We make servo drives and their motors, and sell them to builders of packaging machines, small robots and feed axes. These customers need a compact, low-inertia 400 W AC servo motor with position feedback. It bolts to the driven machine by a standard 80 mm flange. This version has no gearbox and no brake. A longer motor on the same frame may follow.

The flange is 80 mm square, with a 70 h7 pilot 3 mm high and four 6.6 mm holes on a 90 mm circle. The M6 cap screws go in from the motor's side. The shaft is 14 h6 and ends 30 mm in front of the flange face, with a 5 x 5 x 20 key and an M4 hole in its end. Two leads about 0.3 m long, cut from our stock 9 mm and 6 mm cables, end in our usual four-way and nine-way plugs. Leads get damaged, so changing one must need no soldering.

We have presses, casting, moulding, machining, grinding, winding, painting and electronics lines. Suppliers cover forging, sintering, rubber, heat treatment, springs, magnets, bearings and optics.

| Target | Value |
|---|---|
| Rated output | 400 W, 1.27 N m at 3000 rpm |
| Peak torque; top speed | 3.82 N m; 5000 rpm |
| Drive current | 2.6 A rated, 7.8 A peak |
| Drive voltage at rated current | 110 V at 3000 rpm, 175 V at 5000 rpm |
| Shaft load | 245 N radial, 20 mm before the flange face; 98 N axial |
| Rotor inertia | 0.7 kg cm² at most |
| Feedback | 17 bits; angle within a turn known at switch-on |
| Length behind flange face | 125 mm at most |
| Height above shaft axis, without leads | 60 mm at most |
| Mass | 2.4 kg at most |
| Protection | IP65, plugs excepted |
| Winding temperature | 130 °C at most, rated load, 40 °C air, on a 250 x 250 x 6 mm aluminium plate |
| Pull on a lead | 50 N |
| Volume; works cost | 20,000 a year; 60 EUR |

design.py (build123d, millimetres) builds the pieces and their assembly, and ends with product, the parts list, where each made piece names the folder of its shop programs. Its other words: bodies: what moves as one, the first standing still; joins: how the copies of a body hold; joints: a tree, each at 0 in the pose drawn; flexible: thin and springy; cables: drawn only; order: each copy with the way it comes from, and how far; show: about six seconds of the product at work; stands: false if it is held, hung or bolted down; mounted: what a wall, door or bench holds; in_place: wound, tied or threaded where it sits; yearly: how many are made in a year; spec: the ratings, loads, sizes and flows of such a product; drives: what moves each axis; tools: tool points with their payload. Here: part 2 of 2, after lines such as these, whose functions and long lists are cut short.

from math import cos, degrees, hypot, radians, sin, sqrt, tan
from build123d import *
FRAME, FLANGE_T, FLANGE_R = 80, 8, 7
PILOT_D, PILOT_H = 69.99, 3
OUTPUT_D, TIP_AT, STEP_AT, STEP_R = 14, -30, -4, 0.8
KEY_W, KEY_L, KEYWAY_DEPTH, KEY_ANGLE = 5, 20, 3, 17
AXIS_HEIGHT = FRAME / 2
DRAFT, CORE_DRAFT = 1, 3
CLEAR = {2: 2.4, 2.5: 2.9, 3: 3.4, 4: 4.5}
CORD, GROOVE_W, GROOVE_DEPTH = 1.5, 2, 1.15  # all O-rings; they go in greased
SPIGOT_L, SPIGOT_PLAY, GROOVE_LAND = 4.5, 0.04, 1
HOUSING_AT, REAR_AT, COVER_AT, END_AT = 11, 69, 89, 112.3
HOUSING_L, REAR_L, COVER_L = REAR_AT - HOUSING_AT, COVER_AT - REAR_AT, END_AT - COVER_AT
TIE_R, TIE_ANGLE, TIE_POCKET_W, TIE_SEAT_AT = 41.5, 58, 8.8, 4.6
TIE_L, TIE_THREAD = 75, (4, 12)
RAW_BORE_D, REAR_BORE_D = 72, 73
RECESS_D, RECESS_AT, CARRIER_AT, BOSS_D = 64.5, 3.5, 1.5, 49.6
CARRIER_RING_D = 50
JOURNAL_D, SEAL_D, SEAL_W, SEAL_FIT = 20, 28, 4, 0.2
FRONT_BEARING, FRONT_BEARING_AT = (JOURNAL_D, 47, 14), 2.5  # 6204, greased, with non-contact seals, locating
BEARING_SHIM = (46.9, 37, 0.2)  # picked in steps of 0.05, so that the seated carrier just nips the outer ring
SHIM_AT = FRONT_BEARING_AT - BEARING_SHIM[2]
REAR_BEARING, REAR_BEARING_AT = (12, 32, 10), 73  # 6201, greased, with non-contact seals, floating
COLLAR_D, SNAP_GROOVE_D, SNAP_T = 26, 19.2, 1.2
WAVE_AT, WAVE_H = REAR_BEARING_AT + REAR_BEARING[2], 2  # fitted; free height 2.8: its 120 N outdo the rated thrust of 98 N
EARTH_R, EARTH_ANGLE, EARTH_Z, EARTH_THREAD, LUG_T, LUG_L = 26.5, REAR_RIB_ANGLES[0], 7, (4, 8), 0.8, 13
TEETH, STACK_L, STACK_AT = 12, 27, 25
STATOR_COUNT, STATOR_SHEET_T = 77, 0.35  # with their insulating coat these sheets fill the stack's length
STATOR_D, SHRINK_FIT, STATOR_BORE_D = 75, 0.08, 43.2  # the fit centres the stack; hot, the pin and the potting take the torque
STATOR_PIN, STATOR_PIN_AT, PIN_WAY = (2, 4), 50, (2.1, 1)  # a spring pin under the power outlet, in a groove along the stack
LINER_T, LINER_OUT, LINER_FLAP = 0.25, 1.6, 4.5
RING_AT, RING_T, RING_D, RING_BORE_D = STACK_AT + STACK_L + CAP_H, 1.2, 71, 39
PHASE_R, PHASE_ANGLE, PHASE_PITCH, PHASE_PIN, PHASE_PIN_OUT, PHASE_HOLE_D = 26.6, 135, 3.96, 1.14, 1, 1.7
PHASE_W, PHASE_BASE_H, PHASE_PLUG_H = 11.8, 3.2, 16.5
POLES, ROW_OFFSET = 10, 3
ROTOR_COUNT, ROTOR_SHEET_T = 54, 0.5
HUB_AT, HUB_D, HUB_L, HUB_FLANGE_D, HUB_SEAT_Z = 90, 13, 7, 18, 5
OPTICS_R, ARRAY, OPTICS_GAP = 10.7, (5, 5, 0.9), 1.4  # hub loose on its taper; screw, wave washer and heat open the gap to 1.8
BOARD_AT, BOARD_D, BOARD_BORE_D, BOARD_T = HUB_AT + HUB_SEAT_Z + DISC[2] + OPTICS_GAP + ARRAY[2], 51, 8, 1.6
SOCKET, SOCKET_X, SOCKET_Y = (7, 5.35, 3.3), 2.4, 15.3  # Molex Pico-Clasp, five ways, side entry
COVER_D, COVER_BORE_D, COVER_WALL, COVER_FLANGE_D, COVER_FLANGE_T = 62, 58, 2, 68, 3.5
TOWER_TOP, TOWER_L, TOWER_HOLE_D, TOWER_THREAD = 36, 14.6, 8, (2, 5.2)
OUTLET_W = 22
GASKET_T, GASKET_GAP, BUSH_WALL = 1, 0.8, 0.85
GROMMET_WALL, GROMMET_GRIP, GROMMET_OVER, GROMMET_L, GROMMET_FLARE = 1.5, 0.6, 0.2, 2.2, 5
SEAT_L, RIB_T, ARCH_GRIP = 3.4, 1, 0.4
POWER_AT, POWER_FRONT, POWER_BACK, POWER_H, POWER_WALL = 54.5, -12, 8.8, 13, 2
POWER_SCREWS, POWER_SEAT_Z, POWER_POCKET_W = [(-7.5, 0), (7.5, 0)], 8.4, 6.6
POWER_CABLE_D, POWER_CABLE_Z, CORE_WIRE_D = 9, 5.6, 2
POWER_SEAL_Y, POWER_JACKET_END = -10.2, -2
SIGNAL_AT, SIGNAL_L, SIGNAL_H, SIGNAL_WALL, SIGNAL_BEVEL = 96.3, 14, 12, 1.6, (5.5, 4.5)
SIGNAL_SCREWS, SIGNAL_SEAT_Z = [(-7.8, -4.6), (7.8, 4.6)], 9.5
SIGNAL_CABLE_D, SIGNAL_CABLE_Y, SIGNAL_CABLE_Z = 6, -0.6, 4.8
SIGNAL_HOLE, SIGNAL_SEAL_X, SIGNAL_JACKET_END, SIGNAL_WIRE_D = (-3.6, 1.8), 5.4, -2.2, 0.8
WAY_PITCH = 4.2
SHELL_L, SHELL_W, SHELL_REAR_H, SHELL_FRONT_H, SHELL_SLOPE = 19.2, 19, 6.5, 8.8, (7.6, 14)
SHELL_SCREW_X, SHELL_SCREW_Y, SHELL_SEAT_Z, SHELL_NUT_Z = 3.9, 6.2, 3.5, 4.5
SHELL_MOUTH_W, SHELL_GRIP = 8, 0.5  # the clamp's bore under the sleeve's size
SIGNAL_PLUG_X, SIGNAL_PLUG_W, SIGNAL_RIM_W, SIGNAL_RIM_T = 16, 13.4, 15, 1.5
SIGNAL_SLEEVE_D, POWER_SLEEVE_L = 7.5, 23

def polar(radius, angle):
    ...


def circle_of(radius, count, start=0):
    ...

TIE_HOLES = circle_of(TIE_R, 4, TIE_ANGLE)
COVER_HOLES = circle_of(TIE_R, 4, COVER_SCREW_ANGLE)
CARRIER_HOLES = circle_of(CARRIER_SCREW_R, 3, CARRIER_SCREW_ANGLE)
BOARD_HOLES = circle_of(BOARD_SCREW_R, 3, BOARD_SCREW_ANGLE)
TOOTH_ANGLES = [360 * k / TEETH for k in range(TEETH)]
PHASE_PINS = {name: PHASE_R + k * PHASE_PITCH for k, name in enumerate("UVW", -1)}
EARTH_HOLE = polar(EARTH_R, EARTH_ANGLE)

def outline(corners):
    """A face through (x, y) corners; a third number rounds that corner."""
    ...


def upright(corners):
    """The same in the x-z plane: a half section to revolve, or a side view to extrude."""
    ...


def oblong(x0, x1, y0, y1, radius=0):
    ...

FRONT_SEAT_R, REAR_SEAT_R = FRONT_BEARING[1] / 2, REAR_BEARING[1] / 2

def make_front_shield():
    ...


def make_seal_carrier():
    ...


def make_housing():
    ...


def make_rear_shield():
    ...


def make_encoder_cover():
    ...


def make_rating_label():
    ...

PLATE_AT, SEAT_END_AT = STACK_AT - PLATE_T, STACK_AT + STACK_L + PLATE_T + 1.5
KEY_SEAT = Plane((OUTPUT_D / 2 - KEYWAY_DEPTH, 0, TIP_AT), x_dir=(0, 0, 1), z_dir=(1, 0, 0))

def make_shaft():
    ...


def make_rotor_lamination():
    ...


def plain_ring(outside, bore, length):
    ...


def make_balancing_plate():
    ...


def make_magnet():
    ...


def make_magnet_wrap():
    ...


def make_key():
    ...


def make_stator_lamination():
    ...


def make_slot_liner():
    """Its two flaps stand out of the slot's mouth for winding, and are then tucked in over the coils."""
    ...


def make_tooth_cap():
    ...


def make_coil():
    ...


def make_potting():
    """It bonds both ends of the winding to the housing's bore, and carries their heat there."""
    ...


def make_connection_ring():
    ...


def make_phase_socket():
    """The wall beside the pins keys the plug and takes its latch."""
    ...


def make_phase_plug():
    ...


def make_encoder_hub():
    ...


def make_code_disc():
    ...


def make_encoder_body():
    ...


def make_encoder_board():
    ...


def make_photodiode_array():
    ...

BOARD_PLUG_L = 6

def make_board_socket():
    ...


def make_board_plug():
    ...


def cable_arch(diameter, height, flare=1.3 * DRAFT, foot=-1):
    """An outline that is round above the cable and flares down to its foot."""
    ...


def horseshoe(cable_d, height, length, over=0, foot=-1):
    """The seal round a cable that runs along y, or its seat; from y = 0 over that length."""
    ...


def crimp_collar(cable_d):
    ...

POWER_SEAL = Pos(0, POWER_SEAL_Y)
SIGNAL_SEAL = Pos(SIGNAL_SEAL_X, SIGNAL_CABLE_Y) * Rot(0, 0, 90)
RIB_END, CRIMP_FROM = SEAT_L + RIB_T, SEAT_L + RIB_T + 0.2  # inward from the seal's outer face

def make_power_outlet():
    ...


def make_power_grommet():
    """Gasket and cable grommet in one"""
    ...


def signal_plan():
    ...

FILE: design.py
def signal_corners(reach):
    """The two screw corners of the encoder outlet, out to that distance from each screw."""
    x, y = SIGNAL_SCREWS[1]
    with BuildSketch() as corners, PolarLocations(0, 2):
        add(outline(oblong(x - reach, OUTLET_W, y - reach, SIGNAL_L, reach - 0.8)))
    return corners.sketch


def encoder_outlet_room():
    """The hollow under the encoder outlet"""
    y = SIGNAL_L / 2 - SIGNAL_WALL
    with BuildPart() as room:
        with BuildSketch():
            add(outline(oblong(SIGNAL_WALL - OUTLET_W / 2, SIGNAL_SEAL_X - RIB_END, -y, y, 0.6)))
            add(signal_corners(3.7), mode=Mode.SUBTRACT)
        extrude(amount=SIGNAL_H - SIGNAL_WALL, taper=DRAFT)
        add(SIGNAL_SEAL * horseshoe(SIGNAL_CABLE_D, SIGNAL_CABLE_Z, SEAT_L))
        with BuildSketch():  # the screw corners stand on the cover and limit the gasket's squeeze
            Rectangle(OUTLET_W + 2, SIGNAL_L + 2)
            add(signal_corners(2.1), mode=Mode.SUBTRACT)
        extrude(amount=GASKET_GAP)
        extrude(Plane.YZ * Pos(SIGNAL_CABLE_Y, 0) * cable_arch(SIGNAL_CABLE_D - ARCH_GRIP, SIGNAL_CABLE_Z), OUTLET_W / 2 + 1)
    return room.part


def make_encoder_outlet():
    with BuildPart() as outlet:
        extrude(signal_plan(), SIGNAL_H, taper=DRAFT)
        fillet(outlet.edges().group_by(Axis.Z)[-1], 0.4)
        extrude(Pos(0, 0, SIGNAL_H) * signal_corners(2.5), SIGNAL_SEAT_Z - SIGNAL_H, taper=DRAFT, mode=Mode.SUBTRACT)
        add(encoder_outlet_room(), mode=Mode.SUBTRACT)
        with BuildSketch(), Locations(SIGNAL_SCREWS):
            Circle(CLEAR[2] / 2 + 0.05)
        extrude(amount=SIGNAL_SEAT_Z, taper=DRAFT, mode=Mode.SUBTRACT)
    return outlet.part


def make_encoder_grommet():
    """Gasket and cable grommet in one"""
    r = (SIGNAL_CABLE_D - GROMMET_GRIP) / 2
    with BuildPart() as grommet:
        with BuildSketch():
            add(signal_plan())
            add(signal_corners(2.2), mode=Mode.SUBTRACT)
        extrude(amount=GASKET_T)
        for inset, mode in ((0.05, Mode.ADD), (0.05 + BUSH_WALL, Mode.SUBTRACT)):  # lines the cover's wire way
            with BuildSketch(Plane.XY.offset(GASKET_T)), Locations(SIGNAL_HOLE):
                Circle(TOWER_HOLE_D / 2 - inset)
            extrude(amount=COVER_BORE_D / 2 - TOWER_TOP - GASKET_T - 0.5, taper=2 * DRAFT, mode=mode)
        add(SIGNAL_SEAL * horseshoe(SIGNAL_CABLE_D, SIGNAL_CABLE_Z, GROMMET_L, GROMMET_OVER, 0))
        with BuildSketch():  # cradles the jacket under arch and rib
            add(outline(oblong(SIGNAL_SEAL_X - RIB_END, OUTLET_W, SIGNAL_CABLE_Y - r, SIGNAL_CABLE_Y + r)))
            add(signal_plan(), mode=Mode.INTERSECT)
        extrude(amount=2.8)
        with BuildSketch(Plane.YZ), Locations((SIGNAL_CABLE_Y, SIGNAL_CABLE_Z)):
            Circle(r)
        extrude(amount=OUTLET_W, mode=Mode.SUBTRACT)
    return grommet.part


def plug_shell_room():
    """The hollow in a shell half: wire room, a groove for the plug's rim, and the cable clamp"""
    half, rim = SIGNAL_PLUG_W / 2 + 0.2, SIGNAL_RIM_W / 2 + 0.2
    with BuildPart() as room:
        extrude(outline(oblong(SHELL_SLOPE[0], SHELL_L + 1, -half, half)), half - 0.15, taper=DRAFT)
        extrude(upright([(SHELL_SLOPE[0], SHELL_REAR_H - 2), (SHELL_SLOPE[1] + 0.4, half), (SHELL_SLOPE[0], half)]), SHELL_W, both=True, mode=Mode.SUBTRACT)
        extrude(outline(oblong(SIGNAL_PLUG_X - 0.15, SIGNAL_PLUG_X + SIGNAL_RIM_T + 0.15, -rim, rim)), rim - 0.1, taper=DRAFT)
        with BuildSketch(Plane.YZ.offset(-1)):
            Circle((SIGNAL_SLEEVE_D - SHELL_GRIP) / 2)
        extrude(amount=SHELL_SLOPE[0] + 2)
        extrude(outline(oblong(-1, 1.4, -SHELL_MOUTH_W / 2, SHELL_MOUTH_W / 2)), (SIGNAL_SLEEVE_D - SHELL_GRIP) / 2 + 0.05, taper=DRAFT)  # square mouth
    return room.part


def make_plug_shell():
    """One half; the other is the same piece turned over, so the screws face opposite ways."""
    start, end = SHELL_SLOPE
    with BuildPart() as shell:
        extrude(outline(oblong(0, SHELL_L, -SHELL_W / 2, SHELL_W / 2, 0.4)), SHELL_FRONT_H, taper=DRAFT)
        extrude(upright([(0, SHELL_REAR_H), (start, SHELL_REAR_H), (end, SHELL_FRONT_H), (0, SHELL_FRONT_H)]), SHELL_W, both=True, mode=Mode.SUBTRACT)
        for along in (1, 2.6, 4.2):  # grip ribs on the slope
            top = (SHELL_FRONT_H - SHELL_REAR_H) * along / (end - start) + 0.35
            extrude(Pos(start + along, 0, SHELL_REAR_H) * outline(oblong(-0.45, 0.45, -7, 7, 0.3)), top)
        add(plug_shell_room(), mode=Mode.SUBTRACT)
        with BuildSketch(Plane.XY.offset(SHELL_SEAT_Z)), Locations((SHELL_SCREW_X, SHELL_SCREW_Y)):
            Circle(2.35)
        with BuildSketch(Plane.XY.offset(SHELL_NUT_Z)), Locations((SHELL_SCREW_X, -SHELL_SCREW_Y)):
            RegularPolygon(2.1, 6, major_radius=False, rotation=30)
        extrude(amount=4, mode=Mode.SUBTRACT)
        with BuildSketch(), Locations((SHELL_SCREW_X, SHELL_SCREW_Y), (SHELL_SCREW_X, -SHELL_SCREW_Y)):
            Circle(CLEAR[2] / 2)
        extrude(amount=SHELL_NUT_Z, taper=DRAFT, mode=Mode.SUBTRACT)
    return shell.part


def ways(rows):
    return [((i - (rows - 1) / 2) * WAY_PITCH, (j - (rows - 1) / 2) * WAY_PITCH) for j in range(rows) for i in range(rows)]


CONTACT_X, NECK = 4, (7, 8.5)  # a contact's collar and lance lie on the two sides of the cavity's neck


def plug_housing(rows, width, body, silo, latch):
    """A square plug: keyed silos, a cavity in each, and a latch on top that begins at x = latch."""
    top = width / 2
    with BuildPart() as plug:
        with BuildSketch(Plane.YZ):
            RectangleRounded(width, width, 0.4)
        extrude(amount=body)
        with BuildSketch(Plane.YZ.offset(body)):
            for k, way in enumerate(ways(rows)):
                cut = 0.9 if (k // rows + k % rows) % 2 else 0.2
                with Locations(way):
                    Polygon((-1.85, -1.85), (1.85, -1.85), (1.85, 1.85 - cut), (1.85 - cut, 1.85), (cut - 1.85, 1.85), (-1.85, 1.85 - cut), align=None)
        extrude(amount=silo)
        hook = [(4, -0.2), (5.4, -0.2), (5.4, 1.7), (10, 1.7), (10, 0.7), (12.5, 0.9), (9.5, 2.9), (0, 2.9), (0, 1.7), (4, 1.7)]
        extrude(Pos(latch, 0, top) * upright(hook), 1.8, both=True)
        for x0, x1, radius in ((0, NECK[0], 1.5), (*NECK, 1.15), (NECK[1], body + silo, 1.5)):
            with BuildSketch(Plane.YZ.offset(x0)), Locations(ways(rows)):
                Circle(radius)
            extrude(amount=x1 - x0, mode=Mode.SUBTRACT)
    return plug.part


def make_power_plug():
    width, body = 9.6, 10.5
    with BuildPart() as plug:
        add(plug_housing(2, width, body, 9.1, 1))
        with BuildSketch(Plane.XY.offset(-width / 2)):  # a rim at the wire end, and the rib that marks the first way
            add(outline(oblong(0, 1.1, 0.4 - width / 2, width / 2 - 0.4)))
            add(outline(oblong(0, body, 1.9, 2.7)))
        extrude(amount=-0.5)
    return plug.part


def make_encoder_plug():
    with BuildPart() as plug:
        add(plug_housing(3, SIGNAL_PLUG_W, 12.7, 8, 5))
        with BuildSketch(Plane.YZ):
            Rectangle(SIGNAL_RIM_W, SIGNAL_RIM_W)
            Rectangle(SIGNAL_PLUG_W - 1, SIGNAL_PLUG_W - 1, mode=Mode.SUBTRACT)
        extrude(amount=SIGNAL_RIM_T)
        rib = upright(oblong(SHELL_L - SIGNAL_PLUG_X + 0.3, 12.7, SIGNAL_PLUG_W / 2 - 2.2, SIGNAL_PLUG_W / 2 - 1.4))  # marks the seventh way
        extrude(Pos(0, -SIGNAL_PLUG_W / 2) * rib, 0.5, dir=(0, -1, 0))
    return plug.part


def make_crimp_contact():
    with BuildPart() as contact:
        revolve(outline([(CONTACT_X, 1), (CONTACT_X, 1.3), (NECK[0], 1.3), (NECK[0], 1.1), (NECK[1], 1.1), (NECK[1], 1.45),
                         (NECK[1] + 2.5, 1), (17, 1), (17, 0.7), (CONTACT_X + 2, 0.7), (CONTACT_X + 2, 1)]), Axis.X)
    return contact.part


def make_power_sleeve():
    r = POWER_CABLE_D / 2
    with BuildPart() as sleeve:
        revolve(outline([(0, r), (0, r + 0.7), (1.8, r + 0.7), (2.2, r + 0.5), (17.5, r + 0.7, 3), (20, r - 0.2, 3),
                         (POWER_SLEEVE_L, r - 0.6), (POWER_SLEEVE_L, r - 1.2), (19.7, r - 0.8), (17.2, r)]), Axis.X)
    return sleeve.part


def make_encoder_sleeve():
    with BuildPart() as sleeve:
        revolve(outline(oblong(-3.5, SHELL_SLOPE[0], SIGNAL_CABLE_D / 2, SIGNAL_SLEEVE_D / 2)), Axis.X)
    return sleeve.part


# ---------------------------------------------------------------- standard parts

def bearing_ring(size, outer):
    bore, outside, width = size
    between = bore + 0.32 * (outside - bore)
    with BuildPart() as ring:
        add(plain_ring(outside, between + 0.6, width) if outer else plain_ring(between, bore, width))
        chamfer(ring.edges().filter_by(GeomType.CIRCLE).group_by(SortBy.RADIUS)[-1 if outer else 0], 0.5)
        with Locations((0, 0, width / 2)):  # the row of balls, and its raceway in the inner ring
            Torus(between / 2 + 1.6, 2.4 if outer else 2.44, mode=Mode.ADD if outer else Mode.SUBTRACT)
    return ring.part


def make_lip_seal():
    r, out = JOURNAL_D / 2, (SEAL_D + SEAL_FIT) / 2
    with BuildPart() as seal:
        revolve(upright([(out, 0, 0.3), (out, SEAL_W - 0.5), (out - 0.5, SEAL_W), (r + 0.6, SEAL_W), (r + 0.5, 2.4), (r - 0.1, 1.1),
                         (r + 0.3, 0.3), (r + 1.4, 0.3), (r + 1.4, 2.8), (out - 1.6, 2.8), (out - 1.6, 0, 0.3)]), Axis.Z)
        with Locations((0, 0, 1.1)):  # garter spring
            Torus(r + 1.55, 0.45)
    return seal.part


def make_snap_ring():
    with BuildPart() as ring:
        revolve(upright(oblong(SNAP_GROOVE_D / 2, SNAP_GROOVE_D / 2 + 1.75, 0, SNAP_T)), Axis.Z, 340)
    return ring.part


def make_wave_washer():
    """Three waves, drawn 0.2 into the outer ring that they press."""
    strip = 0.5
    rise = (WAVE_H + 0.2 - strip) / 2
    with BuildPart() as washer:
        rims = [Edge.make_spline([Vector(*polar(r, a), rise * (1 - cos(radians(3 * a)))) for a in range(0, 360, 10)], periodic=True)
                for r in (REAR_SEAT_R - 3.5, REAR_SEAT_R - 0.5)]
        add(Solid.extrude(Face.make_surface_from_curves(*rims), (0, 0, strip)))
    return washer.part


def make_stator_pin():
    r, length = STATOR_PIN[0] / 2 + 0.02, STATOR_PIN[1]
    with BuildPart() as pin:
        revolve(upright([(r - 0.4, 0), (r - 0.15, 0), (r, 0.35), (r, length - 0.35), (r - 0.15, length), (r - 0.4, length)]), Axis.Z, 340)
    return pin.part


def o_ring(bore):
    with BuildPart() as ring:
        Torus((bore + CORD) / 2, CORD / 2)
    return ring.part


def shank(size, length):
    return [(0, -length), (0.38 * size, -length), (size / 2, 0.12 * size - length), (size / 2, 0)]


def cap_screw(size, length):
    head, key = {3: (5.5, 2.5), 4: (7, 3)}[size]
    with BuildPart() as screw:
        revolve(upright([*shank(size, length), (head / 2, 0), (head / 2, size, 0.1 * size), (0, size)]), Axis.Z)
        with BuildSketch(Plane.XY.offset(size)):
            RegularPolygon(key / 2, 6, major_radius=False)
        extrude(amount=-0.55 * size, mode=Mode.SUBTRACT)
    return screw.part


def pan_screw(size, length):
    head, high = {2: (4, 1.6), 2.5: (5, 2.1), 3: (5.6, 2.4), 4: (8, 3.1)}[size]
    with BuildPart() as screw:
        revolve(upright([*shank(size, length), (head / 2, 0), (head / 2, high, 0.6 * high), (0, high)]), Axis.Z)
        recess = upright([(-0.3 * head, high), (-0.08 * head, 0.3 * high), (0.08 * head, 0.3 * high), (0.3 * head, high)])
        for angle in (0, 90):
            extrude(Rot(0, 0, angle) * recess, 0.07 * head, both=True, mode=Mode.SUBTRACT)
    return screw.part


def make_shell_nut():
    with BuildPart() as nut:
        with BuildSketch():
            RegularPolygon(2, 6, major_radius=False)
        extrude(amount=1.6)
        revolve(upright([(1, 0), (2, 0), (2.4, 0.3), (2.4, 1.3), (2, 1.6), (1, 1.6)]), Axis.Z, mode=Mode.INTERSECT)
    return nut.part


def make_earth_lug():
    with BuildPart() as lug:
        with BuildSketch():
            Circle(4)
            add(outline(oblong(-1.5, 1.5, 0, LUG_L - 4)))
            Circle(2.15, mode=Mode.SUBTRACT)
        extrude(amount=-LUG_T)
        with BuildSketch(Plane.XZ.offset(-LUG_L)), Locations((0, -1.7)):
            Circle(1.65)
            Circle(CORE_WIRE_D / 2, mode=Mode.SUBTRACT)
        extrude(amount=5)
    return lug.part


TOOTHED_T = 0.5


def make_toothed_washer():
    with BuildPart() as washer:
        add(plain_ring(8, 4.3, TOOTHED_T))
        with PolarLocations(4, 8):
            Box(1.8, 1.2, 2, mode=Mode.SUBTRACT)
    return washer.part


# ---------------------------------------------------------------- places

MOTOR = Plane((0, 0, AXIS_HEIGHT), x_dir=(-1, 0, 0), z_dir=(0, 1, 0)).location
ROTOR = MOTOR * Rot(0, 0, KEY_ANGLE)
OVER = Rot(180, 0, 0)
POWER_OUTLET = Pos(0, POWER_AT, FRAME)
SIGNAL_OUTLET = Pos(0, SIGNAL_AT, AXIS_HEIGHT + TOWER_TOP)
BOARD_SOCKET = MOTOR * Pos(SOCKET_X, SOCKET_Y, BOARD_AT + BOARD_T)
EARTH = MOTOR * Pos(*EARTH_HOLE, REAR_AT + EARTH_Z) * Rot(0, 0, EARTH_ANGLE)
PHASE_SOCKET = MOTOR * Rot(0, 0, PHASE_ANGLE) * Pos(PHASE_R, 0, RING_AT + RING_T)
POWER_SLEEVE = Pos(-47.5, -50, 13.5) * Rot(0, 0, 157) * Rot(0, 6, 0)
POWER_PLUG = Pos(-92, -22, 6.4) * Rot(0, 0, 185) * Rot(0, -22, 0) * Rot(144, 0, 0)
SHELL = Pos(-18, -40.5, 21.8) * Rot(0, 0, 164.5) * Rot(0, 24, 0) * Rot(-75.5, 0, 0)
SIGNAL_PLUG = SHELL * Pos(SIGNAL_PLUG_X, 0, 0)
SIGNAL_WAYS = [ways(3)[pin - 1] for pin in (1, 4, 7, 8, 9)]  # data +, data -, 5 V, ground, screen
ROWS = [Rot(0, 0, side * ROW_OFFSET / 2) for side in (-1, 1)]
STATOR_STATIONS = [STACK_AT + k * (STACK_L - STATOR_SHEET_T) / (STATOR_COUNT - 1) for k in range(STATOR_COUNT)]
ROTOR_STATIONS = [STACK_AT + k * ROTOR_SHEET_T for k in range(ROTOR_COUNT)]

if __name__ == "__main__":
    stator_sheet, rotor_sheet, plate, magnet = make_stator_lamination(), make_rotor_lamination(), make_balancing_plate(), make_magnet()
    liner, cap, coil = make_slot_liner(), make_tooth_cap(), make_coil()
    shell, nut, contact = make_plug_shell(), make_shell_nut(), make_crimp_contact()
    tie_screw, cover_screw, carrier_screw = cap_screw(4, TIE_L), pan_screw(3, 10), pan_screw(2.5, 8)
    board_screw, outlet_screw, tower_screw, shell_screw = pan_screw(2.5, 16), pan_screw(2.5, 12), pan_screw(2, 14), pan_screw(2, 10)
    assembly = Compound(children=[
        MOTOR * Pos(0, 0, HOUSING_AT) * make_housing(),  # Housing-1
        MOTOR * make_front_shield(),  # Front shield-1
        MOTOR * Pos(0, 0, REAR_AT) * make_rear_shield(),  # Rear shield-1
        MOTOR * make_seal_carrier(),  # Seal carrier-1
        MOTOR * Pos(0, 0, COVER_AT) * make_encoder_cover(),  # Encoder cover-1
        Pos(FRAME / 2, HOUSING_AT + HOUSING_L / 2, AXIS_HEIGHT) * Plane.YZ.location * make_rating_label(),  # Rating label-1
        *[MOTOR * Pos(x, y, TIE_SEAT_AT) * OVER * tie_screw for x, y in TIE_HOLES],  # Tie screw
        *[MOTOR * Pos(x, y, CARRIER_AT) * OVER * carrier_screw for x, y in CARRIER_HOLES],  # Carrier screw
        *[MOTOR * Pos(x, y, COVER_AT + COVER_FLANGE_T) * cover_screw for x, y in COVER_HOLES],  # Cover screw
        MOTOR * Pos(0, 0, -PILOT_H) * make_lip_seal(),  # Lip seal-1
        MOTOR * Pos(0, 0, RECESS_AT + GROOVE_DEPTH / 2) * o_ring(CARRIER_RING_D),  # Carrier O-ring-1
        MOTOR * Pos(0, 0, HOUSING_AT + GROOVE_LAND + GROOVE_W / 2) * o_ring(STATOR_D - 2 * CORD),  # Front O-ring-1
        MOTOR * Pos(0, 0, REAR_AT - GROOVE_LAND - GROOVE_W / 2) * o_ring(REAR_BORE_D - 2 * CORD),  # Rear O-ring-1
        MOTOR * Pos(0, 0, COVER_AT + GROOVE_LAND + GROOVE_W / 2) * o_ring(COVER_BORE_D - 2 * CORD),  # Cover O-ring-1
        MOTOR * Pos(0, 0, FRONT_BEARING_AT) * bearing_ring(FRONT_BEARING, True),  # Front bearing outer ring-1
        ROTOR * Pos(0, 0, FRONT_BEARING_AT) * bearing_ring(FRONT_BEARING, False),  # Front bearing inner ring-1
        MOTOR * Pos(0, 0, SHIM_AT) * plain_ring(*BEARING_SHIM),  # Bearing shim-1
        MOTOR * Pos(0, 0, REAR_BEARING_AT) * bearing_ring(REAR_BEARING, True),  # Rear bearing outer ring-1
        ROTOR * Pos(0, 0, REAR_BEARING_AT) * bearing_ring(REAR_BEARING, False),  # Rear bearing inner ring-1
        MOTOR * Pos(0, 0, WAVE_AT + WAVE_H) * OVER * make_wave_washer(),  # Wave washer-1
        ROTOR * Pos(0, 0, FRONT_BEARING_AT - SNAP_T) * make_snap_ring(),  # Snap ring-1
        ROTOR * make_shaft(),  # Shaft-1
        ROTOR * KEY_SEAT.location * make_key(),  # Key-1
        *[ROTOR * Pos(0, 0, z) * row * plate for z, row in zip((PLATE_AT, STACK_AT + STACK_L), ROWS)],  # Balancing plate
        *[ROTOR * Pos(0, 0, z) * ROWS[0] * rotor_sheet for z in ROTOR_STATIONS[:ROTOR_COUNT // 2]],  # Rotor lamination
        *[ROTOR * Pos(0, 0, z + ROTOR_SHEET_T) * ROWS[1] * OVER * rotor_sheet for z in ROTOR_STATIONS[ROTOR_COUNT // 2:]],  # Rotor lamination
        *[ROTOR * Pos(0, 0, STACK_AT + row * STACK_L / 2) * ROWS[row] * Rot(0, 0, 360 * k / POLES) * magnet
          for row in (0, 1) for k in range(POLES)],  # Magnet
        ROTOR * Pos(0, 0, STACK_AT) * make_magnet_wrap(),  # Magnet wrap-1
        *[MOTOR * Pos(0, 0, z) * stator_sheet for z in STATOR_STATIONS],  # Stator lamination
        *[MOTOR * Pos(0, 0, STACK_AT - LINER_OUT) * Rot(0, 0, a) * liner for a in TOOTH_ANGLES],  # Slot liner
        *[MOTOR * Pos(0, 0, STACK_AT) * Rot(0, 0, a) * OVER * cap for a in TOOTH_ANGLES],  # Tooth cap
        *[MOTOR * Pos(0, 0, STACK_AT + STACK_L) * Rot(0, 0, a) * cap for a in TOOTH_ANGLES],  # Tooth cap
        *[MOTOR * Pos(0, 0, STACK_AT + STACK_L / 2) * Rot(0, 0, a) * coil for a in TOOTH_ANGLES],  # Coil
        MOTOR * Pos(0, 0, STACK_AT) * make_potting(),  # Potting-1
        MOTOR * Pos(0, 0, RING_AT) * make_connection_ring(),  # Connection ring-1
        Pos(0, STATOR_PIN_AT, AXIS_HEIGHT + STATOR_D / 2 - PIN_WAY[1] + 0.05) * make_stator_pin(),  # Stator pin-1
        PHASE_SOCKET * make_phase_socket(),  # Phase socket-1
        PHASE_SOCKET * make_phase_plug(),  # Phase plug-1
        EARTH * make_earth_lug(),  # Earth lug-1
        EARTH * Pos(0, 0, -LUG_T) * OVER * make_toothed_washer(),  # Toothed washer-1
        EARTH * Pos(0, 0, -LUG_T - TOOTHED_T) * OVER * pan_screw(4, 8),  # Earth screw-1
        MOTOR * Pos(0, 0, COVER_AT) * make_encoder_body(),  # Encoder body-1
        ROTOR * Pos(0, 0, HUB_AT) * make_encoder_hub(),  # Encoder hub-1
        ROTOR * Pos(0, 0, HUB_AT + HUB_SEAT_Z) * make_code_disc(),  # Code disc-1
        ROTOR * Pos(0, 0, HUB_AT + HUB_L) * cap_screw(3, 8),  # Hub screw-1
        MOTOR * Pos(OPTICS_R, 0, BOARD_AT - ARRAY[2]) * make_photodiode_array(),  # Photodiode array-1
        MOTOR * Pos(0, 0, BOARD_AT) * make_encoder_board(),  # Encoder board-1
        *[MOTOR * Pos(x, y, BOARD_AT + BOARD_T) * board_screw for x, y in BOARD_HOLES],  # Board screw
        BOARD_SOCKET * make_board_socket(),  # Board socket-1
        BOARD_SOCKET * make_board_plug(),  # Board plug-1
        POWER_OUTLET * make_power_grommet(),  # Power grommet-1
        POWER_OUTLET * POWER_SEAL * Pos(0, CRIMP_FROM, POWER_CABLE_Z) * Rot(-90, 0, 0) * crimp_collar(POWER_CABLE_D),  # Power collar-1
        POWER_OUTLET * make_power_outlet(),  # Power outlet-1
        *[POWER_OUTLET * Pos(x, y, POWER_SEAT_Z) * outlet_screw for x, y in POWER_SCREWS],  # Power outlet screw
        SIGNAL_OUTLET * make_encoder_grommet(),  # Encoder grommet-1
        SIGNAL_OUTLET * SIGNAL_SEAL * Pos(0, CRIMP_FROM, SIGNAL_CABLE_Z) * Rot(-90, 0, 0) * crimp_collar(SIGNAL_CABLE_D),  # Encoder collar-1
        SIGNAL_OUTLET * make_encoder_outlet(),  # Encoder outlet-1
        *[SIGNAL_OUTLET * Pos(x, y, SIGNAL_SEAT_Z) * tower_screw for x, y in SIGNAL_SCREWS],  # Encoder outlet screw
        POWER_SLEEVE * make_power_sleeve(),  # Power sleeve-1
        POWER_PLUG * make_power_plug(),  # Power plug-1
        *[POWER_PLUG * Pos(0, y, z) * contact for y, z in ways(2)],  # Crimp contact
        SHELL * make_encoder_sleeve(),  # Encoder sleeve-1
        SIGNAL_PLUG * make_encoder_plug(),  # Encoder plug-1
        *[SIGNAL_PLUG * Pos(0, y, z) * contact for y, z in SIGNAL_WAYS],  # Crimp contact
        *[half * shell for half in (SHELL, SHELL * OVER)],  # Plug shell
        *[half * Pos(SHELL_SCREW_X, SHELL_SCREW_Y, SHELL_SEAT_Z) * shell_screw for half in (SHELL, SHELL * OVER)],  # Shell screw
        *[half * Pos(SHELL_SCREW_X, -SHELL_SCREW_Y, SHELL_NUT_Z) * Rot(0, 0, 30) * nut for half in (SHELL, SHELL * OVER)],  # Shell nut
    ])


# ---------------------------------------------------------------- cables

def spot(place, *point):
    return (place * Pos(*point)).position


def heading(place, *way):
    return spot(place, *way) - place.position


def cable(diameter, finish, start, points, end):
    """A cable through the points, which leaves along start and arrives along end."""
    points = [Vector(p) for p in points]
    between = [(b - a) / (b - a).length ** 2 + (c - b) / (c - b).length ** 2 for a, b, c in zip(points, points[1:], points[2:])]
    along = [Vector(start), *between, Vector(end)]
    return {"d": diameter, "finish": finish,
            "through": [["frame", [round(v, 2) for v in p], [round(v, 3) for v in w.normalized()]] for p, w in zip(points, along)]}


FRONT, BACK, UP, DOWN, LEFT, RIGHT = (0, -1, 0), (0, 1, 0), (0, 0, 1), (0, 0, -1), (-1, 0, 0), (1, 0, 0)

WIRE_AT = RING_AT + RING_T + CORE_WIRE_D / 2
POWER_RUN = [(8, 21, 92), (27, 1, 94), (41.5, -7, 85.5), (52.5, -13.5, 72.5), (57.5, -21, 58.5), (56, -30.5, 44.5),
             (46.5, -40, 30.5), (31, -48, 21), (12, -53, 16), (-8.5, -55.5, 14.5), (-28.5, -55, 15)]
SIGNAL_RUN = [(28.5, 89, 82.5), (41, 68.5, 90), (51.5, 33.5, 103.5), (57, -1.5, 109.5), (58.5, -31.5, 108.5), (56.5, -53, 102.5),
              (51, -65.5, 93), (42.5, -70, 81), (31.5, -68, 67), (17.5, -58, 49.5), (1, -47.5, 32.5)]
CORES = {"U": "#c82832 plastic", "V": "#e6dfd2 plastic", "W": "black plastic", "PE": "#2c7a55 plastic"}
AT_JACKET = {"U": (-1.05, 1), "V": (1.05, 1), "W": (2.3, -0.8), "PE": (-2.3, -0.8)}
AT_SLOT = {"U": -1.1, "V": 1.1, "W": 3.3, "PE": -3.3}
AT_SLEEVE = {"U": (-0.4, 0.3), "V": (1.5, 1.6), "W": (1.3, -1.4), "PE": (-2.2, -0.6)}
AT_PLUG = dict(zip(("U", "V", "W", "PE"), ways(2)))
SIGNAL_CORES = ["blue plastic", "purple plastic", "red plastic", "black plastic", "grey plastic"]
# Inside the housing, as radius, angle and distance behind the face. The earth core has the slack to swing the rear shield open
# for its screw, but is too short to reach the shaft
INSIDE = {"U": [(30, 90, 60.6), (24.5, 97, 65), (22.8, 103, 72)], "V": [(31.5, 94, 60.5), (27.8, 103, 65), (26.6, 108.5, 72)],
          "W": [(32.6, 97.5, 60.6), (30.7, 106.5, 65), (30.5, 112, 72)], "PE": [(31.3, 84, 60.7), (27.3, 81, 65.5), (27.8, 72.5, 72)]}
PHASE_BEND = 6.2  # radius of the loop into the phase plug
# Slack, so that the encoder cover can be held aside while its plug is fitted
SIGNAL_LOOP = [(99.5, 66.9), (102.5, 66.3), (106, 65.7), (108.6, 62.8), (109, 59), (109, 36), (108.9, 33), (106.4, 30.6), (103.9, 33),
               (103.8, 36), (106.5, 58), (106.6, 61.4), (104.1, 63.9)]  # y, z


def motor_core(name):
    """From the jacket's end through the housing's slot to the phase plug or the earth lug"""
    (x, z), lane = AT_JACKET[name], AT_SLOT[name]
    way = [spot(POWER_OUTLET, x, POWER_JACKET_END, POWER_CABLE_Z + z), spot(POWER_OUTLET, (x + lane) / 2, 2.7, 3.5 + 0.8 * z),
           spot(POWER_OUTLET, lane, WIRE_AT - POWER_AT, -3), *[spot(MOTOR, *polar(r, angle), at) for r, angle, at in INSIDE[name]]]
    if name == "PE":
        return cable(CORE_WIRE_D, CORES[name], BACK, [*way, *[spot(EARTH, 0, y, -1.7) for y in (LUG_L, LUG_L - 3)]], heading(EARTH, 0, -1, 0))
    r, top = PHASE_PINS[name], RING_AT + RING_T + PHASE_PLUG_H
    loop = [spot(MOTOR, *polar(r, PHASE_ANGLE - degrees((PHASE_BEND + along) / r)), top + rise) for along, rise in circle_of(PHASE_BEND, 8)[1:5]]
    return cable(CORE_WIRE_D, CORES[name], BACK, [*way, *loop, spot(MOTOR, *polar(r, PHASE_ANGLE), top - 3.9)], FRONT)


def loose_core(name):
    """From the shrink sleeve to a contact of the power plug."""
    way = [*[spot(POWER_SLEEVE, x, *AT_SLEEVE[name]) for x in (17, POWER_SLEEVE_L)], *[spot(POWER_PLUG, x, *AT_PLUG[name]) for x in (0, CONTACT_X + 1.5)]]
    return cable(CORE_WIRE_D, CORES[name], heading(POWER_SLEEVE, 1, 0, 0), way, heading(POWER_PLUG, 1, 0, 0))


def encoder_core(k):
    """From the jacket's end down the cover's tower to the board plug"""
    n, (x, y) = k - 2, SIGNAL_HOLE
    way = [spot(SIGNAL_OUTLET, SIGNAL_JACKET_END, SIGNAL_CABLE_Y + 0.85 * n, SIGNAL_CABLE_Z), spot(SIGNAL_OUTLET, x - 0.4 * n - 1, y + 0.75 * n - 0.4, 0),
           spot(SIGNAL_OUTLET, x - 0.85 * n, y + 0.5, -6.5), *[(-SOCKET_X - n, *turn) for turn in SIGNAL_LOOP], spot(BOARD_SOCKET, n, BOARD_PLUG_L, SOCKET[2] / 2)]
    return cable(SIGNAL_WIRE_D, SIGNAL_CORES[k], LEFT, way, DOWN)


def shell_core(k):
    """From the jacket's end to a contact of the encoder plug"""
    y, z = SIGNAL_WAYS[k]
    way = [spot(SHELL, SHELL_SLOPE[0], 0.4 * y, 0.4 * z), spot(SIGNAL_PLUG, 0, 0.9 * y, 0.9 * z), spot(SIGNAL_PLUG, CONTACT_X + 2, y, z)]
    return cable(SIGNAL_WIRE_D, SIGNAL_CORES[k], heading(SHELL, 1, 0, 0), way, heading(SHELL, 1, 0, 0))


# ---------------------------------------------------------------- product

def copies(name, count, first=1):
    return [f"{name}-{k}" for k in range(first, first + count)]


def made(name, material, finish):
    return {name: {"folder": name.lower().replace(" ", "_"), "material": material, "finish": finish}}


def put(what, way, travel):
    return {"put": [what] if isinstance(what, str) else what, "from": [round(v, 4) for v in way], "travel": travel}


def pack(name, sheets):
    """What a die delivers as one piece: it presses each blank onto the one before."""
    return {"group": name, "steps": [{"put": sheets[:1]}, *[put(sheet, BACK, 2) for sheet in sheets[1:]]]}


STATOR_SHEETS, ROTOR_SHEETS = copies("Stator lamination", STATOR_COUNT), copies("Rotor lamination", ROTOR_COUNT)
ROTOR_PACKS = ROTOR_SHEETS[:ROTOR_COUNT // 2], ROTOR_SHEETS[ROTOR_COUNT // 2:]
MAGNETS, COILS, LINERS, CAPS = copies("Magnet", 2 * POLES), copies("Coil", TEETH), copies("Slot liner", TEETH), copies("Tooth cap", 2 * TEETH)
POWER_CONTACTS, SIGNAL_CONTACTS = copies("Crimp contact", 4), copies("Crimp contact", 5, 5)
SHELL_TOP, SHELL_REAR = heading(SHELL, 0, 0, 1), heading(SHELL, -1, 0, 0)

product = {
    "name": "AC servo motor, 400 W, 80 mm flange",
    "yearly": 20000,
    "pieces": {
        **made("Housing", "aluminium 6063-T6", "black paint"),
        **made("Front shield", "aluminium A380", "aluminium"),
        **made("Rear shield", "aluminium A380", "black paint"),
        **made("Seal carrier", "aluminium 6061-T6", "black anodised"),
        **made("Encoder cover", "aluminium A380", "black paint"),
        **made("Rating label", "PET", "light grey plastic"),
        **made("Shaft", "steel C45", "steel"),
        **made("Balancing plate", "brass C260", "brass"),
        # Both strips come annealed and insulated (C-5) from the mill. The rotor's flux is steady; the stator's alternates, so its sheet is the thinner
        **made("Rotor lamination", "electrical steel M400-50A", "steel"),
        **made("Stator lamination", "electrical steel M270-35A", "steel"),
        **made("Tooth cap", "PBT-GF30 V0", "white plastic"),
        **made("Connection ring", "FR4", "green plastic"),
        **made("Encoder body", "PPS-GF40", "black plastic"),
        **made("Encoder hub", "aluminium 6061-T6", "aluminium"),
        **made("Encoder board", "FR4", "green plastic"),
        **made("Power outlet", "PBT-GF30 V0", "black plastic"),
        **made("Encoder outlet", "PBT-GF30 V0", "black plastic"),
        **made("Power grommet", "rubber NBR", "black rubber"),
        **made("Encoder grommet", "rubber NBR", "black rubber"),
        **made("Plug shell", "PA6", "black plastic"),
        # The screws are set with thread locker, but for the earth screw, which has its toothed washer
        "Tie screw": {"bought": f"ISO4762 M4x{TIE_L}", "finish": "blackened steel"},
        "Carrier screw": {"bought": "ISO7045 M2.5x8", "finish": "blackened steel"},
        "Cover screw": {"bought": "ISO7045 M3x10", "finish": "blackened steel"},
        "Earth screw": {"bought": "ISO7045 M4x8"},
        "Hub screw": {"bought": "ISO4762 M3x8"},
        "Board screw": {"bought": "ISO7045 M2.5x16"},
        "Power outlet screw": {"bought": "ISO7045 M2.5x12", "finish": "blackened steel"},
        "Encoder outlet screw": {"bought": "ISO7045 M2x14", "finish": "blackened steel"},
        "Shell screw": {"bought": "ISO7045 M2x10", "finish": "blackened steel"},
        "Shell nut": {"bought": "ISO4032 M2"},
        "Front bearing outer ring": {"bought": "BEARING 6204", "grams": 79},
        "Front bearing inner ring": {"bought": "BEARING 6204", "grams": 27},
        "Rear bearing outer ring": {"bought": "BEARING 6201", "grams": 28},
        "Rear bearing inner ring": {"bought": "BEARING 6201", "grams": 9},
        "Bearing shim": {"bought": "shim washer DIN 988 37 x 47 x 0.2", "material": "steel DC01", "finish": "steel"},
        "Carrier O-ring": {"bought": "ORING 50x1.5", "material": "rubber NBR"},
        "Front O-ring": {"bought": "ORING 72x1.5", "material": "rubber NBR"},
        "Rear O-ring": {"bought": "ORING 70x1.5", "material": "rubber NBR"},
        "Cover O-ring": {"bought": "ORING 55x1.5", "material": "rubber NBR"},
        "Lip seal": {"bought": "radial shaft seal 20 x 28 x 4 with garter spring", "material": "rubber FKM", "finish": "#6e3430 rubber", "grams": 3},
        "Wave washer": {"bought": "wave spring washer 31 x 25 x 0.5, free height 2.8, 120 N at 2", "material": "spring steel", "finish": "blackened steel", "flexible": True},
        "Snap ring": {"bought": "retaining ring SW 20, circlip without lugs", "material": "spring steel", "finish": "blackened steel", "flexible": True},
        "Key": {"bought": "parallel key DIN 6885 5 x 5 x 20, one round end", "material": "steel C45", "finish": "steel"},
        "Magnet": {"bought": "NdFeB N45SH arc magnet 10.7 x 13.5 x 3, nickel plated", "material": "NdFeB", "finish": "nickel", "grams": 2.9},
        "Magnet wrap": {"bought": "glass banding tape 0.2 with epoxy resin", "material": "glass fibre", "finish": "#d8d2b8 plastic", "grams": 1.3},
        "Slot liner": {"bought": "creased aramid paper slot liner 0.25 x 46.5 x 30.2, class H", "material": "aramid paper", "finish": "#e8dfc4 plastic", "grams": 0.3},
        "Coil": {"bought": "enamelled copper winding wire 0.6, grade 2, class F, 60 turns", "material": "copper", "finish": "copper", "grams": 13},
        "Potting": {"bought": "filled epoxy potting resin, class F", "material": "epoxy", "finish": "clear", "grams": 55},
        "Earth lug": {"bought": "crimp ring terminal M4, 1.25 mm2, tinned", "material": "copper", "finish": "tin"},
        "Toothed washer": {"bought": "toothed lock washer DIN 6797 A 4.3", "material": "spring steel", "finish": "zinc steel"},
        "Stator pin": {"bought": "spring pin ISO 8752 2 x 4", "material": "spring steel", "finish": "blackened steel"},
        "Phase socket": {"bought": "JST B3P-VH socket, 3 ways, 250 V 10 A", "material": "PA6 V0", "finish": "ivory plastic", "grams": 1},
        "Phase plug": {"bought": "JST VHR-3N plug with contacts, 250 V 10 A", "material": "PA6 V0", "finish": "white plastic", "grams": 1.3},
        "Power collar": {"bought": "crimp ring for a 9 mm cable, 2.5 long", "material": "brass C260", "finish": "brass"},
        "Encoder collar": {"bought": "crimp ring for a 6 mm cable, 2.5 long", "material": "brass C260", "finish": "brass"},
        "Code disc": {"bought": "reflective glass code disc 26 x 11.6 x 1 for iC-PZ2656, 256 lines and absolute track", "material": "glass", "finish": "chrome", "grams": 1.1},
        "Photodiode array": {"bought": "iC-PZ2656 reflective absolute encoder chip with its own light, 5 V 30 mA", "material": "epoxy", "finish": "black plastic", "grams": 0.1},
        "Board socket": {"bought": "Molex Pico-Clasp 202396-0507 socket, 5 ways, 1 A, 105 C", "material": "PA6", "finish": "ivory plastic", "grams": 0.2},
        "Board plug": {"bought": "Molex Pico-Clasp 501939-0500 plug with contacts, 1 A, 105 C", "material": "PA6", "finish": "white plastic", "grams": 0.1},
        "Power plug": {"bought": "Mini-Fit Jr. plug housing, 4 ways, 600 V 9 A", "material": "PA6 V0", "finish": "black plastic"},
        "Encoder plug": {"bought": "Mini-Universal Mate-N-Lok plug housing, 9 ways", "material": "PA6 V0", "finish": "black plastic"},
        "Crimp contact": {"bought": "crimp contact with locking lance, 4.2 pitch, 9 A", "material": "phosphor bronze", "finish": "tin", "flexible": True},
        "Power sleeve": {"bought": "heat-shrink sleeve 12/6, adhesive lined", "material": "TPE", "finish": "#3c393b rubber"},
        "Encoder sleeve": {"bought": "heat-shrink sleeve 9/3, adhesive lined", "material": "TPE", "finish": "#3c393b rubber"},
    },
    "bodies": {
        "frame": ["Housing-1"],
        "rotor": ["Shaft-1", "Key-1", "Snap ring-1", "Front bearing inner ring-1", "Rear bearing inner ring-1", *copies("Balancing plate", 2),
                  *ROTOR_SHEETS, *MAGNETS, "Magnet wrap-1", "Encoder hub-1", "Code disc-1", "Hub screw-1"],
    },
    "joins": [
        *[[a, b, "press"] for sheets in (STATOR_SHEETS, *ROTOR_PACKS) for a, b in zip(sheets, sheets[1:])],  # peg in pit, in the die
        *[[sheet, "Housing-1", "press"] for sheet in STATOR_SHEETS],  # the housing is shrunk on
        ["Stator pin-1", "Housing-1", "press"],
        *[[coil, cap, "tie"] for coil, cap in zip(2 * COILS, CAPS)],
        *[[coil, "Connection ring-1", "solder"] for coil in COILS],
        ["Phase socket-1", "Connection ring-1", "solder"],
        ["Phase plug-1", "Phase socket-1", "snap"],
        *[["Potting-1", piece, "glue"] for piece in (*COILS, *LINERS, STATOR_SHEETS[0], STATOR_SHEETS[-1], "Connection ring-1", "Housing-1")],
        *[[piece, "Shaft-1", "press"] for piece in ("Key-1", "Front bearing inner ring-1", "Rear bearing inner ring-1")],
        *[[sheet, "Shaft-1", "glue"] for sheet in ROTOR_SHEETS],  # the two packs are keyed; retaining compound takes up the play
        *[[plate, piece, "glue"] for plate, end in zip(copies("Balancing plate", 2), (0, -1)) for piece in ("Shaft-1", ROTOR_SHEETS[end])],
        ["Hub screw-1", "Shaft-1", "glue"],  # thread locker; tightened to 0.6 N m only, since the taper spreads the aluminium hub
        *[[screw, "Housing-1", "glue"] for screw in copies("Power outlet screw", 2)],  # it also seals these two threads, which go through
        *[[magnet, ROTOR_SHEETS[0 if k < POLES else -1], "glue"] for k, magnet in enumerate(MAGNETS)],
        *[["Magnet wrap-1", magnet, "glue"] for magnet in MAGNETS],
        ["Snap ring-1", "Shaft-1", "snap"],
        ["Lip seal-1", "Seal carrier-1", "press"],
        ["Code disc-1", "Encoder hub-1", "glue"],
        *[[part, "Encoder board-1", "solder"] for part in ("Photodiode array-1", "Board socket-1")],
        ["Board plug-1", "Board socket-1", "press"],  # held by the friction of its contacts
        *[[contact, "Power plug-1", "snap"] for contact in POWER_CONTACTS],
        *[[contact, "Encoder plug-1", "snap"] for contact in SIGNAL_CONTACTS],
        ["Encoder sleeve-1", "Plug shell-1", "clamp"],
        ["Rating label-1", "Housing-1", "glue"],
    ],
    "joints": [{"name": "shaft", "type": "hinge", "on": "frame", "moves": "rotor", "at": [0, 0, AXIS_HEIGHT], "axis": FRONT}],
    "drives": [{"joint": "shaft", "by": ["Stator lamination-1", "Magnet-1"], "rated": 1.27, "peak": 3.82, "speed": 3000 * 6, "brake": False}],
    "tools": [{"on": "Shaft-1", "at": [0, TIP_AT + KEY_L / 2, AXIS_HEIGHT], "payload_kg": 25}],
    # Rails, both from the servo drive in its cabinet, which also holds the fuses, the overload trip and the stop circuit:
    #   three phases, 110 V and 250 Hz at 3000 rpm, 175 V at 5000, 2.6 A rated, 7.8 A peak: power plug (9 A) - 4 x 0.82 mm2 cable -
    #     U red, V white, W black to the phase plug (10 A) - connection ring - 12 coils in star; green to the earth lug on the rear shield
    #   5 V, 0.1 A: encoder plug - screened cable - board plug - encoder board, reads the angle from it
    #     and answers on the RS-485 pair of the same cable
    # There is no brake, fan or temperature sensor.
    "cables": [
        cable(POWER_CABLE_D, "#3c393b rubber", FRONT,
              [*[spot(POWER_OUTLET, 0, y, POWER_CABLE_Z) for y in (POWER_JACKET_END, POWER_SEAL_Y, POWER_FRONT)], *POWER_RUN, *[spot(POWER_SLEEVE, x, 0, 0) for x in (0, 17)]],
              heading(POWER_SLEEVE, 1, 0, 0)),
        cable(SIGNAL_CABLE_D, "#3c393b rubber", RIGHT,
              [*[spot(SIGNAL_OUTLET, x, SIGNAL_CABLE_Y, SIGNAL_CABLE_Z) for x in (SIGNAL_JACKET_END, SIGNAL_SEAL_X, OUTLET_W / 2)], *SIGNAL_RUN,
               *[spot(SHELL, x, 0, 0) for x in (-3.5, SHELL_SLOPE[0])]], -SHELL_REAR),
        *[core(name) for core in (motor_core, loose_core) for name in CORES],
        *[core(k) for core in (encoder_core, shell_core) for k in range(len(SIGNAL_CORES))],
    ],
    "order": [
        pack("stator pack", STATOR_SHEETS), pack("front pack", ROTOR_PACKS[0]), pack("rear pack", ROTOR_PACKS[1]),
        {"group": "ring", "steps": [{"put": ["Connection ring-1"]}, put("Phase socket-1", BACK, 10)]},
        {"group": "stator", "steps": [
            {"put": ["@stator pack"]}, put(LINERS, BACK, 35), put(CAPS[:TEETH], FRONT, 10), put(CAPS[TEETH:], BACK, 10),
            {"put": COILS, "in_place": "wound"}, put("@ring", BACK, 10)]},
        {"group": "front row", "steps": [{"put": ["@front pack"]}, put(MAGNETS[:POLES], BACK, 20)]},
        {"group": "rear row", "steps": [{"put": ["@rear pack"]}, put(MAGNETS[POLES:], BACK, 20)]},
        {"group": "rotor", "steps": [
            {"put": ["Shaft-1"]}, put("Balancing plate-1", BACK, 80), put("@front row", BACK, 75), put("@rear row", BACK, 60),
            put("Balancing plate-2", BACK, 50), {"put": ["Magnet wrap-1"], "in_place": "wound"},
            put(["Front bearing inner ring-1", "Front bearing outer ring-1"], FRONT, 50), put("Snap ring-1", FRONT, 40),
            put(["Rear bearing inner ring-1", "Rear bearing outer ring-1"], BACK, 30)]},
        {"group": "front shield", "steps": [{"put": ["Front shield-1"]}, put("Front O-ring-1", BACK, 15)]},
        {"group": "rear shield", "steps": [
            {"put": ["Rear shield-1"]}, put("Rear O-ring-1", FRONT, 10), put("Cover O-ring-1", BACK, 10),
            put("Earth lug-1", FRONT, 20), put("Toothed washer-1", FRONT, 20), put("Earth screw-1", FRONT, 25), put("Wave washer-1", FRONT, 30)]},
        {"group": "carrier", "steps": [{"put": ["Seal carrier-1"]}, put("Lip seal-1", FRONT, 10)]},
        {"group": "disc", "steps": [{"put": ["Encoder hub-1"]}, put("Code disc-1", BACK, 10)]},
        {"group": "board", "steps": [
            {"put": ["Encoder board-1"]}, put("Photodiode array-1", FRONT, 10), put("Board socket-1", BACK, 10)]},
        {"group": "cover", "steps": [  # with the encoder lead threaded through
            {"put": ["Encoder cover-1"]}, put("Encoder grommet-1", UP, 20), put("Encoder collar-1", UP, 20),
            put("Encoder outlet-1", UP, 20), put(copies("Encoder outlet screw", 2), UP, 25)]},
        {"put": ["Housing-1"]}, put("Stator pin-1", UP, 10), put("@stator", FRONT, 65), {"put": ["Potting-1"], "in_place": "poured"},
        # The lead comes with grommet, collar, lug and contacts; the contacts go into the phase plug once they are through the slot
        put("Power grommet-1", UP, 15), put("Power collar-1", UP, 20), put("Power outlet-1", UP, 20), put(copies("Power outlet screw", 2), UP, 25),
        put("Phase plug-1", BACK, 20),
        put("@rear shield", BACK, 20), put("@front shield", FRONT, 20), put(copies("Tie screw", 4), FRONT, 90),
        put("@rotor", FRONT, 110), put("Bearing shim-1", FRONT, 40), put("Carrier O-ring-1", FRONT, 40),
        put("@carrier", FRONT, 40), put(copies("Carrier screw", 3), FRONT, 45),
        put("Encoder body-1", BACK, 15), put("@disc", BACK, 20), put("Hub screw-1", BACK, 20),
        put("@board", BACK, 15), put(copies("Board screw", 3), BACK, 25), put("Board plug-1", UP, 45),
        put("@cover", BACK, 30), put(copies("Cover screw", 4), BACK, 35),
        put("Key-1", heading(ROTOR, 1, 0, 0), 10), put("Rating label-1", RIGHT, 10),
        put("Power sleeve-1", heading(POWER_SLEEVE, 1, 0, 0), 30),
        put("Power plug-1", UP, 30), put(POWER_CONTACTS, heading(POWER_PLUG, -1, 0, 0), 18),
        {"group": "encoder plug", "steps": [  # the sleeve is shrunk on before the contacts are crimped, and comes in with the cable
            {"put": ["Encoder plug-1"]}, put(SIGNAL_CONTACTS, SHELL_REAR, 20), put("Plug shell-2", -SHELL_TOP, 20),
            put("Encoder sleeve-1", SHELL_TOP, 20), put("Plug shell-1", SHELL_TOP, 20),
            put("Shell nut-1", SHELL_TOP, 10), put("Shell nut-2", -SHELL_TOP, 10),
            put("Shell screw-1", SHELL_TOP, 20), put("Shell screw-2", -SHELL_TOP, 20)]},
        put("@encoder plug", FRONT, 30),
    ],
    "show": [{"move": {"shaft": 90}, "seconds": 1}, {"move": {"shaft": -90}, "seconds": 1},
             {"move": {"shaft": 990}, "seconds": 3, "steady": True}, {"move": {"shaft": 1080}, "seconds": 1}],
    "spec": {
        "grams": 2100, "volts": 110, "watts": 400, "ip": 65,
        "mates": [["Front shield-1", "PCD 90"]],
        "loads": [{"on": "Shaft-1", "newtons": 245, "way": DOWN, "at": [0, TIP_AT + KEY_L / 2, AXIS_HEIGHT]},
                  {"on": "Shaft-1", "newtons": 98, "way": BACK, "at": [0, TIP_AT, AXIS_HEIGHT]},
                  {"joint": "shaft", "newton_metres": 3.82}],
    },
    "stands": False, "mounted": ["Front shield-1"],  # bolted by its flange to the machine that it drives
}
